**Background**

Laboratories that study cell migration need a small disposable cup that divides one well of a 24-well plate into an upper and a lower liquid compartment. Its floor is a PET membrane with 8.0 µm pores. Cells settle on the membrane and crawl through it, and they are then viewed under a microscope, swabbed or counted. The product is a cell culture insert, used once. About 2,000,000 are needed a year. It is a cheap consumable, so cost per piece matters a great deal.

**Goals**

- Offer 0.30 to 0.35 cm² of open, transparent membrane.
- Hold the membrane 0.5 to 1.0 mm above the well's floor without adjustment.
- Let liquid and cells pass between the compartments only through the pores.
- Hold at least 1.0 mL to the brim.
- Let a pipette tip reach the lower liquid with the insert in place. The tip is 2 mm thick at the well's mouth and 0.8 mm at its end, 15 mm further down.
- Stay seated wherever it is pushed sideways in the well.
- Keep at least 1 mm between insert and well wall at the surface of 0.8 mL of lower liquid, so that liquid does not climb.

**Constraints**

- Wells: 15.6 to 16.2 mm bore, 17.8 mm deep, 19.3 mm between centres, with square-edged mouths. Lips on the plate keep neighbouring inserts apart.
- When centred, the insert stays within the well pitch. It stands no more than 1 mm above the mouth, to clear the lid.
- It can be picked up with forceps.
- Loads: a 0.5 N swab on the membrane, and 1 N on any one point of support during handling.
- Use at 4 to 37 °C in water, culture medium and brief ethanol.
- Sterilised by gamma radiation at about 25 kGy. No autoclaving.
- Nothing that touches the sample may release adhesive or other residues.

The designer's answer:

Heights are measured from the housing's flat underside.

## What the well and the user ask for

1. **Position matters more than strength.** The insert weighs 0.0065 N. The real loads are the 0.5 N swab and 1 N on one support. The harder demands are sideways: the cup must move far enough to admit a pipette, but not so far that it drops off its seat or lies close to the wall at the liquid.

2. **Hang the cup from the mouth.** Feet on the well's floor would also set the height, but they would stand in the lower liquid and, if set under the wall, interrupt the ring where the membrane is sealed. Thin tabs on the mouth leave the underside plain. They are 0.5 mm thick and flush with the rim of a 17.5 mm housing, so they rest at 17.0 mm. With a 0.02 mm film below, the gap to the floor is 17.8 − 17.02 = 0.78 mm.

## A cone between two limits

3. **The wall narrows 6° a side, from 13.5 mm at the rim to 9.8 mm at the foot.** Two demands settle the angle.
   - Pushed across the well, the cone can touch the wall at the mouth. In a 15.6 mm well, 0.8 mL of lower liquid stands at about 6.2 mm. The gap there is (17 − 6.2) × tan 6° = 1.1 mm. At 5° it would fall below 1 mm.
   - At 7° the foot shrinks to 9.2 mm and leaves only 1.2 mm of flat seal land round the opening, too little for a film that may lie off centre.

4. **The wall is 1.0 mm thick.** The bore is 11.5 mm at the rim. The cup holds about 1.17 mL above the base ring and 0.11 mL within it, less a little for the inside pads: roughly 1.25 mL.

## Access without falling in

5. **Four tabs in two opposite pairs, with a gap in each pair.** A full flange would be simpler but would shut out the pipette. The tabs end on an 18.4 mm circle, inside the 19.3 mm pitch. Each gap is 4.2 mm wide at the top.

6. **Flats below the gaps.** The user pushes the cup away from the gap being used. In a 15.6 mm well it moves 0.48 mm. Beside a plain round rim that opens 7.8 + 0.48 − 6.75 = 1.5 mm, too little for a 2 mm tip. A flat 5.9 mm from the axis opens 2.4 mm. Matching pads inside keep the wall 0.92 to 1.07 mm thick along the middle of each flat. Forceps can grip this wall between the tabs.

7. **Two lugs stop the shift.** They span 14.6 mm and are widest at 9.4 mm.
   - With a 15.0 mm span, both lugs could wedge in a 15.6 mm mouth while the cup is lowered. They would touch together at √(7.8² − 7.5²) − 0.55 = 1.6 mm off centre, and the cone allows 1.9 mm there. At 14.6 mm they would need 2.2 mm, so the cone touches first.
   - With a 14.0 mm span, the cup could shift 1.1 mm in a 16.2 mm well, and a push slightly askew would let a trailing tab slip off the mouth. At 14.6 mm the worst tab keeps about 0.23 mm.
   - The lugs end at 8.2 mm, above the lower liquid.
   - A pipette passes beside the lug. There the tip is 1.4 mm thick, so its middle must stand 0.55 + 0.7 = 1.25 mm off the gap's middle. The gap allows 1.07 mm at the mouth; a lean of 0.2 mm does the rest.

## A seal with nothing added

8. **The base ring forms both the opening and the land.** A plain wall end would leave about 0.8 mm of flat. Over the lowest 2.5 mm the bore funnels in to 6.4 mm, which gives π × 3.2² = 32 mm² of open membrane. The land is flat out to 9.46 mm. The funnel keeps the ring to about 1.2 mm thick at its shoulder, which limits sink in the land.

9. **Heat-seal a bought disc.** The film is track-etched PET, 9.2 mm across and 0.02 mm thick, clear and treated for cell attachment. It has 60,000 pores per cm², about 3% open. Centred, it seals over (9.2 − 6.4)/2 = 1.4 mm. Placed 0.1 mm off, it still seals over 1.3 mm and stays on the flat. Glue could enter the pores and reach the sample; a clamp ring would add a second moulding.

10. **Medical polystyrene for the housing.** It is clear, bears the radiation and the liquids, and flows well into 0.5 mm tabs. A PET housing would fuse to the film and resist more solvents, but it needs thorough drying and flows less readily. The price of polystyrene is a seal between unlike plastics: a ring at about 200 °C melts the land, which wets the film and keys into its pores while the film stays solid.

11. **Strength.** A 0.5 N swab is estimated to put 0.3 N/mm of tension in the film: 0.3/0.02 = 15 MPa in the film, and 0.3/1.3 = 0.23 MPa of shear in the narrowest seal. The swab also peels the film away from the land, which this sum leaves out. For 1 N on a tab's corner beside the gap, the worst point, take a 2.25 mm lever and a section 3.1 mm wide, thinned to 0.45 mm by the ejector mark. Bending stress is 6 × 1 × 2.25/(3.1 × 0.45²) = 22 MPa, about half of what polystyrene bears. That is an average: a load at the corner crowds stress towards the gap, and the fillet under the tab adds to it. Work out this peak before release, and thicken the tabs if polystyrene cannot bear it.

## One shot, two mould halves

12. **Injection moulding suits this volume and shape.** At an estimated 7 s a shot, one cavity needs 2,000,000 × 7/3600 = 3,900 hours a year. Each insert weighs 0.65 g.

13. **No slides.** The cavity forms the outside and leaves downward. Two blades on the core pass through the tab gaps and form the flats and the lugs' tops. This asks for:
    - lugs wholly beneath the gaps, tapering 6° up and down from the parting line
    - gap sides with 3° of draft, where the mould halves shut on each other
    - flats and pads with 0.5° of draft, and tab edges with 5°
    - ejectors on the tabs, where they leave marks 2.2 mm across and 0.05 mm deep
    - a gate on the wall, 12.5 mm up and away from the seal land

    The gate's scar is a closed oval ridge, 1 × 2 mm and 0.1 mm high. The cavity must strip over it while the core still backs the stiff wall, so trial shots must show that it comes away unmarked.

**Bought parts**

- Membrane disc, punched and treated.

**Order of assembly**

1. Mould the housing, whose gate shears off as the mould opens, and blow away dust with ionised air.
2. Set it upside down on a mandrel.
3. Lay the disc on the land, within 0.1 mm of centre.
4. Heat-seal the full ring.
5. Inspect by camera for wrinkles, holes and gaps in the seal.
6. Seal in a blister and irradiate.

## Check against the brief

| Target | Verdict |
|---|---|
| Open membrane 0.30 to 0.35 cm², transparent | Met: 0.32 cm², clear film |
| Film 0.5 to 1.0 mm above floor | Met: 0.78 mm |
| Passage only through pores | To be tested: unbroken seal by design |
| At least 1.0 mL to brim | Met: about 1.25 mL |
| 2 mm tip reaches lower liquid | Met with the cup pushed aside and the tip leaning slightly past the lug |
| Stays seated when pushed | Met: 0.23 mm overlap at worst, in a 16.2 mm well |
| At least 1 mm gap at liquid | Met: 1.1 mm |
| Within 19.3 mm pitch, centred | Met: 18.4 mm |
| At most 1 mm above mouth | Met: 0.5 mm |
| Forceps pick-up | Met: bare wall at both gaps |
| 0.5 N swab | To be tested: the seal |
| 1 N on one support | Not shown yet: 22 MPa on average at the worst corner, peak to be worked out |
| Temperature and liquids | Met by choice of plastics: polystyrene softens only near 90 °C; seal to be tested |
| Gamma sterilisation | To be tested on sealed samples |
| No residues | Adhesive: met, none used. Other residues: to be tested by extraction from irradiated inserts |
| Low cost | Not costed: one moulding, one bought disc; mould, disc, sealing and irradiation to be priced before release |

**Weak spots**

- The seal is keyed, not fused. Push tests must prove it.
- Polystyrene does not bear acetone or xylene. Cut the film out before using them.
- The lugs stand in the middle of the pipette's path, because a mould without slides can form their tops only beneath the gaps.
- A rounded well mouth would use up part of the 0.23 mm overlap.
- Pushed across the line of the lugs, the rim can touch the wall, and splashed liquid could cling there.
- Neighbours pushed towards each other could touch without the plate's lips: 2 × (8.96 + 0.78) = 19.5 mm.

design.py (build123d, millimetres) builds the pieces and their assembly, and ends with product, the parts list, where each made piece names the folder of its shop programs. Its other words: bodies: what moves as one, the first standing still; joins: how the copies of a body hold; order: each copy with the way it comes from, and how far; carries: the load of its use; yearly: how many are made in a year; spec: the ratings, loads, sizes and flows of such a product.

FILE: design.py
"""Hanging cell culture insert for a 24-well companion plate, with an 8.0 um PET membrane."""
from math import cos, radians, sqrt, tan

from build123d import *


# Cup
HEIGHT = 17.5
RIM_D = 13.5
TAPER = 6
WALL = 1
DRAFT = 0.5  # on the flats and pads

# Base ring: the bore funnels in to the opening, and the flat underside is the seal land
OPENING_D = 6.4  # 0.3 cm2 of growth area
LIP_H = 0.3
SHOULDER_D, SHOULDER_Z = 7.6, 0.8  # keeps the ring nearly as thin as the wall, against sink in the land
FUNNEL_Z = 2.5
FOOT_FILLET = 0.2

# Tabs: they rest on the well's mouth, where the companion plate's lips keep them clear of their neighbours
TAB_CIRCLE_D = 18.4
TAB_T = 0.5
TAB_ROOT_W = 12.9
TAB_SIDE_ANGLE = 12.5
TAB_CORNER = 0.3
TAB_DRAFT = 5
TAB_FILLET = 0.25  # under the tabs

# Pipette gaps, the flats below them, and the pads that back these inside the cup
GAP_W = 4.2
GAP_DRAFT = 3  # the mould's halves shut on each other along these sides
FLAT_X = 5.9
PAD_X = FLAT_X - WALL
PAD_W = 4.3
PAD_BEVEL = 45

# Spacer lugs: they stop the shift along x and keep the flats off the well's wall, against wicking
LUG_Z = 9.4
LUG_SPAN = 14.6  # in wells from 15.6 mm the cone meets the wall before both lugs can wedge
LUG_W = 1.1
LUG_UP, LUG_DOWN = 1.3, 1.2
LUG_DRAFT = 6

# Tool marks
MARK_DEPTH = 0.05
EJECTOR_D = 2.2
EJECTOR_X, EJECTOR_Y = 6.1, 3.85
SCAR_Z = 12.5
SCAR_W, SCAR_H = 1, 2
SCAR_RIDGE_W = 0.25
SCAR_RISE, SCAR_FLOOR = 0.1, 0.02  # above the cone; low enough for the cavity to strip over

# Membrane
FILM_T = 0.02
FILM_D = 9.2  # placed within 0.1, it stays on the flat of the land and seals over 1.3 or more

BASE = (Align.CENTER, Align.CENTER, Align.MIN)


def outer_r(z):
    return RIM_D / 2 - (HEIGHT - z) * tan(radians(TAPER))


def inner_r(z):
    return outer_r(z) - WALL


def flat_face():
    """One flat, from the rim down to the middle of its lug."""
    length = (HEIGHT - LUG_Z) / cos(radians(DRAFT))
    with BuildSketch(Pos(FLAT_X, 0, HEIGHT) * Rot(Y=-DRAFT) * Plane.YZ.location) as flat:
        Trapezoid(GAP_W, length, 90 - GAP_DRAFT, rotation=180, align=(Align.CENTER, Align.MIN))
    return flat.sketch


def pipette_gaps():
    """The two channels that run down between the tabs and along the flats."""
    with BuildPart() as gaps:
        extrude(flat_face(), amount=TAB_CIRCLE_D / 4, dir=(1, 0, 0))
        mirror(about=Plane.YZ)
    return gaps.part


def ejector_marks():
    """A shallow round mark on top of each tab."""
    with BuildPart() as marks:
        with BuildSketch(Plane.XY.offset(HEIGHT)), GridLocations(2 * EJECTOR_X, 2 * EJECTOR_Y, 2, 2):
            Circle(EJECTOR_D / 2)
        extrude(amount=-MARK_DEPTH)
    return marks.part


def gate_scar():
    """A closed oval on the wall: a low ridge, bevelled at 45 degrees on both flanks, round a flat middle."""
    wall = Plane(Pos(0, -outer_r(SCAR_Z), SCAR_Z) * Rot(X=90 + TAPER))
    with BuildPart() as scar:
        for rise in (-SCAR_RISE, SCAR_RISE):
            with BuildSketch(wall.offset(rise)):
                Ellipse(SCAR_W / 2 - rise, SCAR_H / 2 - rise)
        loft()
        for rise in (SCAR_FLOOR, 2 * SCAR_RISE):
            with BuildSketch(wall.offset(rise)):
                Ellipse(SCAR_W / 2 - SCAR_RIDGE_W + rise, SCAR_H / 2 - SCAR_RIDGE_W + rise)
        loft(mode=Mode.SUBTRACT)
    return scar.part


def bore():
    """The inside of the cup, down through the base ring."""
    with BuildPart() as room:
        with BuildSketch(Plane.XZ):
            lip_r = OPENING_D / 2 + LIP_H * tan(radians(TAPER))
            Polygon((0, 0), (OPENING_D / 2, 0), (lip_r, LIP_H), (SHOULDER_D / 2, SHOULDER_Z),
                    (inner_r(FUNNEL_Z), FUNNEL_Z), (inner_r(HEIGHT), HEIGHT), (0, HEIGHT), align=None)
        revolve(axis=Axis.Z)

        # Pads with bevelled sides, which fade into the cone
        with BuildSketch(Plane.XY.offset(HEIGHT / 2)), PolarLocations(PAD_X, 2):
            Trapezoid(PAD_W + 2 * WALL, WALL, PAD_BEVEL, rotation=90, align=(Align.CENTER, Align.MAX))
        extrude(amount=HEIGHT / 2, taper=DRAFT, mode=Mode.SUBTRACT)
    return room.part


def make_housing():
    with BuildPart() as housing:
        Cone(outer_r(0), outer_r(HEIGHT), HEIGHT, align=BASE)
        fillet(housing.edges().sort_by(Axis.Z)[0], FOOT_FILLET)

        # Two flanges with arc ends
        with BuildSketch(-Plane.XY.offset(HEIGHT)) as flanges:
            tip_x, root_y = TAB_CIRCLE_D / 2, TAB_ROOT_W / 2
            tip_y = root_y - tip_x * tan(radians(TAB_SIDE_ANGLE))
            Polygon((tip_x, -tip_y), (tip_x, tip_y), (0, root_y), (-tip_x, tip_y), (-tip_x, -tip_y), (0, -root_y), align=None)
            Circle(TAB_CIRCLE_D / 2, mode=Mode.INTERSECT)
            fillet([v for v in flanges.vertices() if min(abs(v.X), abs(v.Y)) > GAP_W / 2], TAB_CORNER)
        extrude(amount=TAB_T, taper=TAB_DRAFT)

        # Flats, let into the cone at the top and proud of it at their lower corners; the gaps part the flanges into four tabs
        flat = extrude(flat_face(), amount=WALL, dir=(-1, 0, 0))
        mirror(flat, about=Plane.YZ)
        add(pipette_gaps(), mode=Mode.SUBTRACT)
        tab_roots = [e for e in housing.edges().filter_by(GeomType.CIRCLE) if abs(e.radius - outer_r(HEIGHT - TAB_T)) < 0.01]
        fillet(tab_roots, TAB_FILLET)

        # Lugs, widest at the parting line
        for plane, rise in ((Plane.XY.offset(LUG_Z), LUG_UP), (-Plane.XY.offset(LUG_Z), LUG_DOWN)):
            with BuildSketch(plane):
                Rectangle(LUG_SPAN, LUG_W)
            extrude(amount=rise, taper=LUG_DRAFT)

        add(gate_scar())

        add(bore(), mode=Mode.SUBTRACT)
        add(ejector_marks(), mode=Mode.SUBTRACT)
    return housing.part


def make_membrane():
    with BuildPart() as membrane:
        Cylinder(FILM_D / 2, FILM_T, align=BASE)  # drawn solid; liquid and cells pass through its 19,000 pores of 8.0 um
    return membrane.part


if __name__ == "__main__":
    housing, membrane = make_housing(), make_membrane()
    assembly = Compound(children=[
        Location((0, 0, FILM_T)) * housing,  # Housing-1
        Location((0, 0, 0)) * membrane,  # Membrane-1
    ])

# Handling, in the companion plate
PLATE = "24-well companion plate"
WELL_D = 16  # 15.6 to 16.2 fits; the film hangs 17 below the mouth, 0.8 over a floor 17.8 down
WEIGHT, FILL, MENISCUS = 0.0065, 0.0035, 0.002  # newtons: the insert, 0.35 ml of medium, the wet foot leaving the liquid
SWAB = 0.5  # newtons on the film
FRICTION = 0.4
DIP = HEIGHT - TAB_T
SHIFT = round(sqrt(WELL_D**2 - LUG_W**2) / 2 - LUG_SPAN / 2, 2)  # from the middle of the well, either way
DRAG = FRICTION * (WEIGHT + FILL)
TWIST = FRICTION * WEIGHT * WELL_D / 2
BY_WALL = {"grip": "Housing-1", "at": [-FLAT_X, 0, HEIGHT - 1], "source": "worked"}  # forceps pinch the wall at a pipette gap

product = {
    "name": "Hanging cell culture insert, 24-well, 8.0 um PET membrane",
    "yearly": 2000000,
    "pieces": {
        "Housing": {"folder": "housing", "material": "PS medical", "finish": "clear"},
        "Membrane": {"bought": f"track-etched PET membrane disc {FILM_D} mm, 8.0 um pores, 60000 per cm2, transparent, culture-treated",
                     "material": "PET", "finish": "clear", "grams": 0.002},
    },
    "bodies": {"insert": ["Housing-1", "Membrane-1"]},
    # A heat seal all round the land, by a ring at 200 C: the land melts, wets the film and keys into its pores; the film melts only at 255 C
    "joins": [["Membrane-1", "Housing-1", "weld"]],
    "order": [{"put": ["Housing-1"]}, {"put": ["Membrane-1"], "from": [0, 0, -1], "travel": 5}],
    "carries": [{"on": ["Membrane-1"], "newtons": FILL + SWAB}],
    "spec": {
        "size": [18, RIM_D, HEIGHT],
        "grams": 0.65,
        "mates": [],  # it hangs in a companion well, which has its maker's own sizes and no standard
        "wetted": ["Housing-1", "Membrane-1"],
        "meets": ["water", "ethanol"],
        "range_c": [4, 37],
        "loads": [{"on": "Housing-1", "newtons": 1, "way": [0, 0, -1], "at": [-WELL_D / 2, -EJECTOR_Y, HEIGHT]}],
        "acts": [
            {"act": "lift from blister", "mate": "blister", "from": 0, "to": HEIGHT, **BY_WALL,
             "by": ["weight"], "curve": [[0, WEIGHT], [HEIGHT, WEIGHT]]},
            {"act": "lower into well", "mate": PLATE, "from": 0, "to": DIP, **BY_WALL,
             "by": ["weight", "tabs land on the well's mouth"], "curve": [[0, -WEIGHT], [DIP - 0.1, -WEIGHT], [DIP, 0]]},
            {"act": "turn tabs between the lips", "mate": PLATE, "from": 0, "to": 90, **BY_WALL,
             "by": ["tabs rub on the well's mouth"], "curve": [[0, TWIST], [90, TWIST]]},
            {"act": "shift aside to feed, and back", "mate": PLATE, "from": 0, "to": SHIFT, **BY_WALL,
             "by": ["tabs rub on the well's mouth", "a lug meets the well's wall"], "curve": [[0, DRAG], [SHIFT - 0.05, DRAG], [SHIFT, 0.1]]},
            {"act": "lift from well", "mate": PLATE, "from": 0, "to": HEIGHT, **BY_WALL,
             "by": ["weight", "meniscus"], "curve": [[0, WEIGHT], [5, WEIGHT + FILL + MENISCUS], [6, WEIGHT + FILL], [HEIGHT, WEIGHT + FILL]]},
            {"act": "swab the membrane", "mate": "cotton swab", "from": 0, "to": HEIGHT + 0.2, **BY_WALL,
             "by": ["the film stretches"], "curve": [[0, 0], [HEIGHT, 0], [HEIGHT + 0.2, SWAB]]},
        ],
    },
}
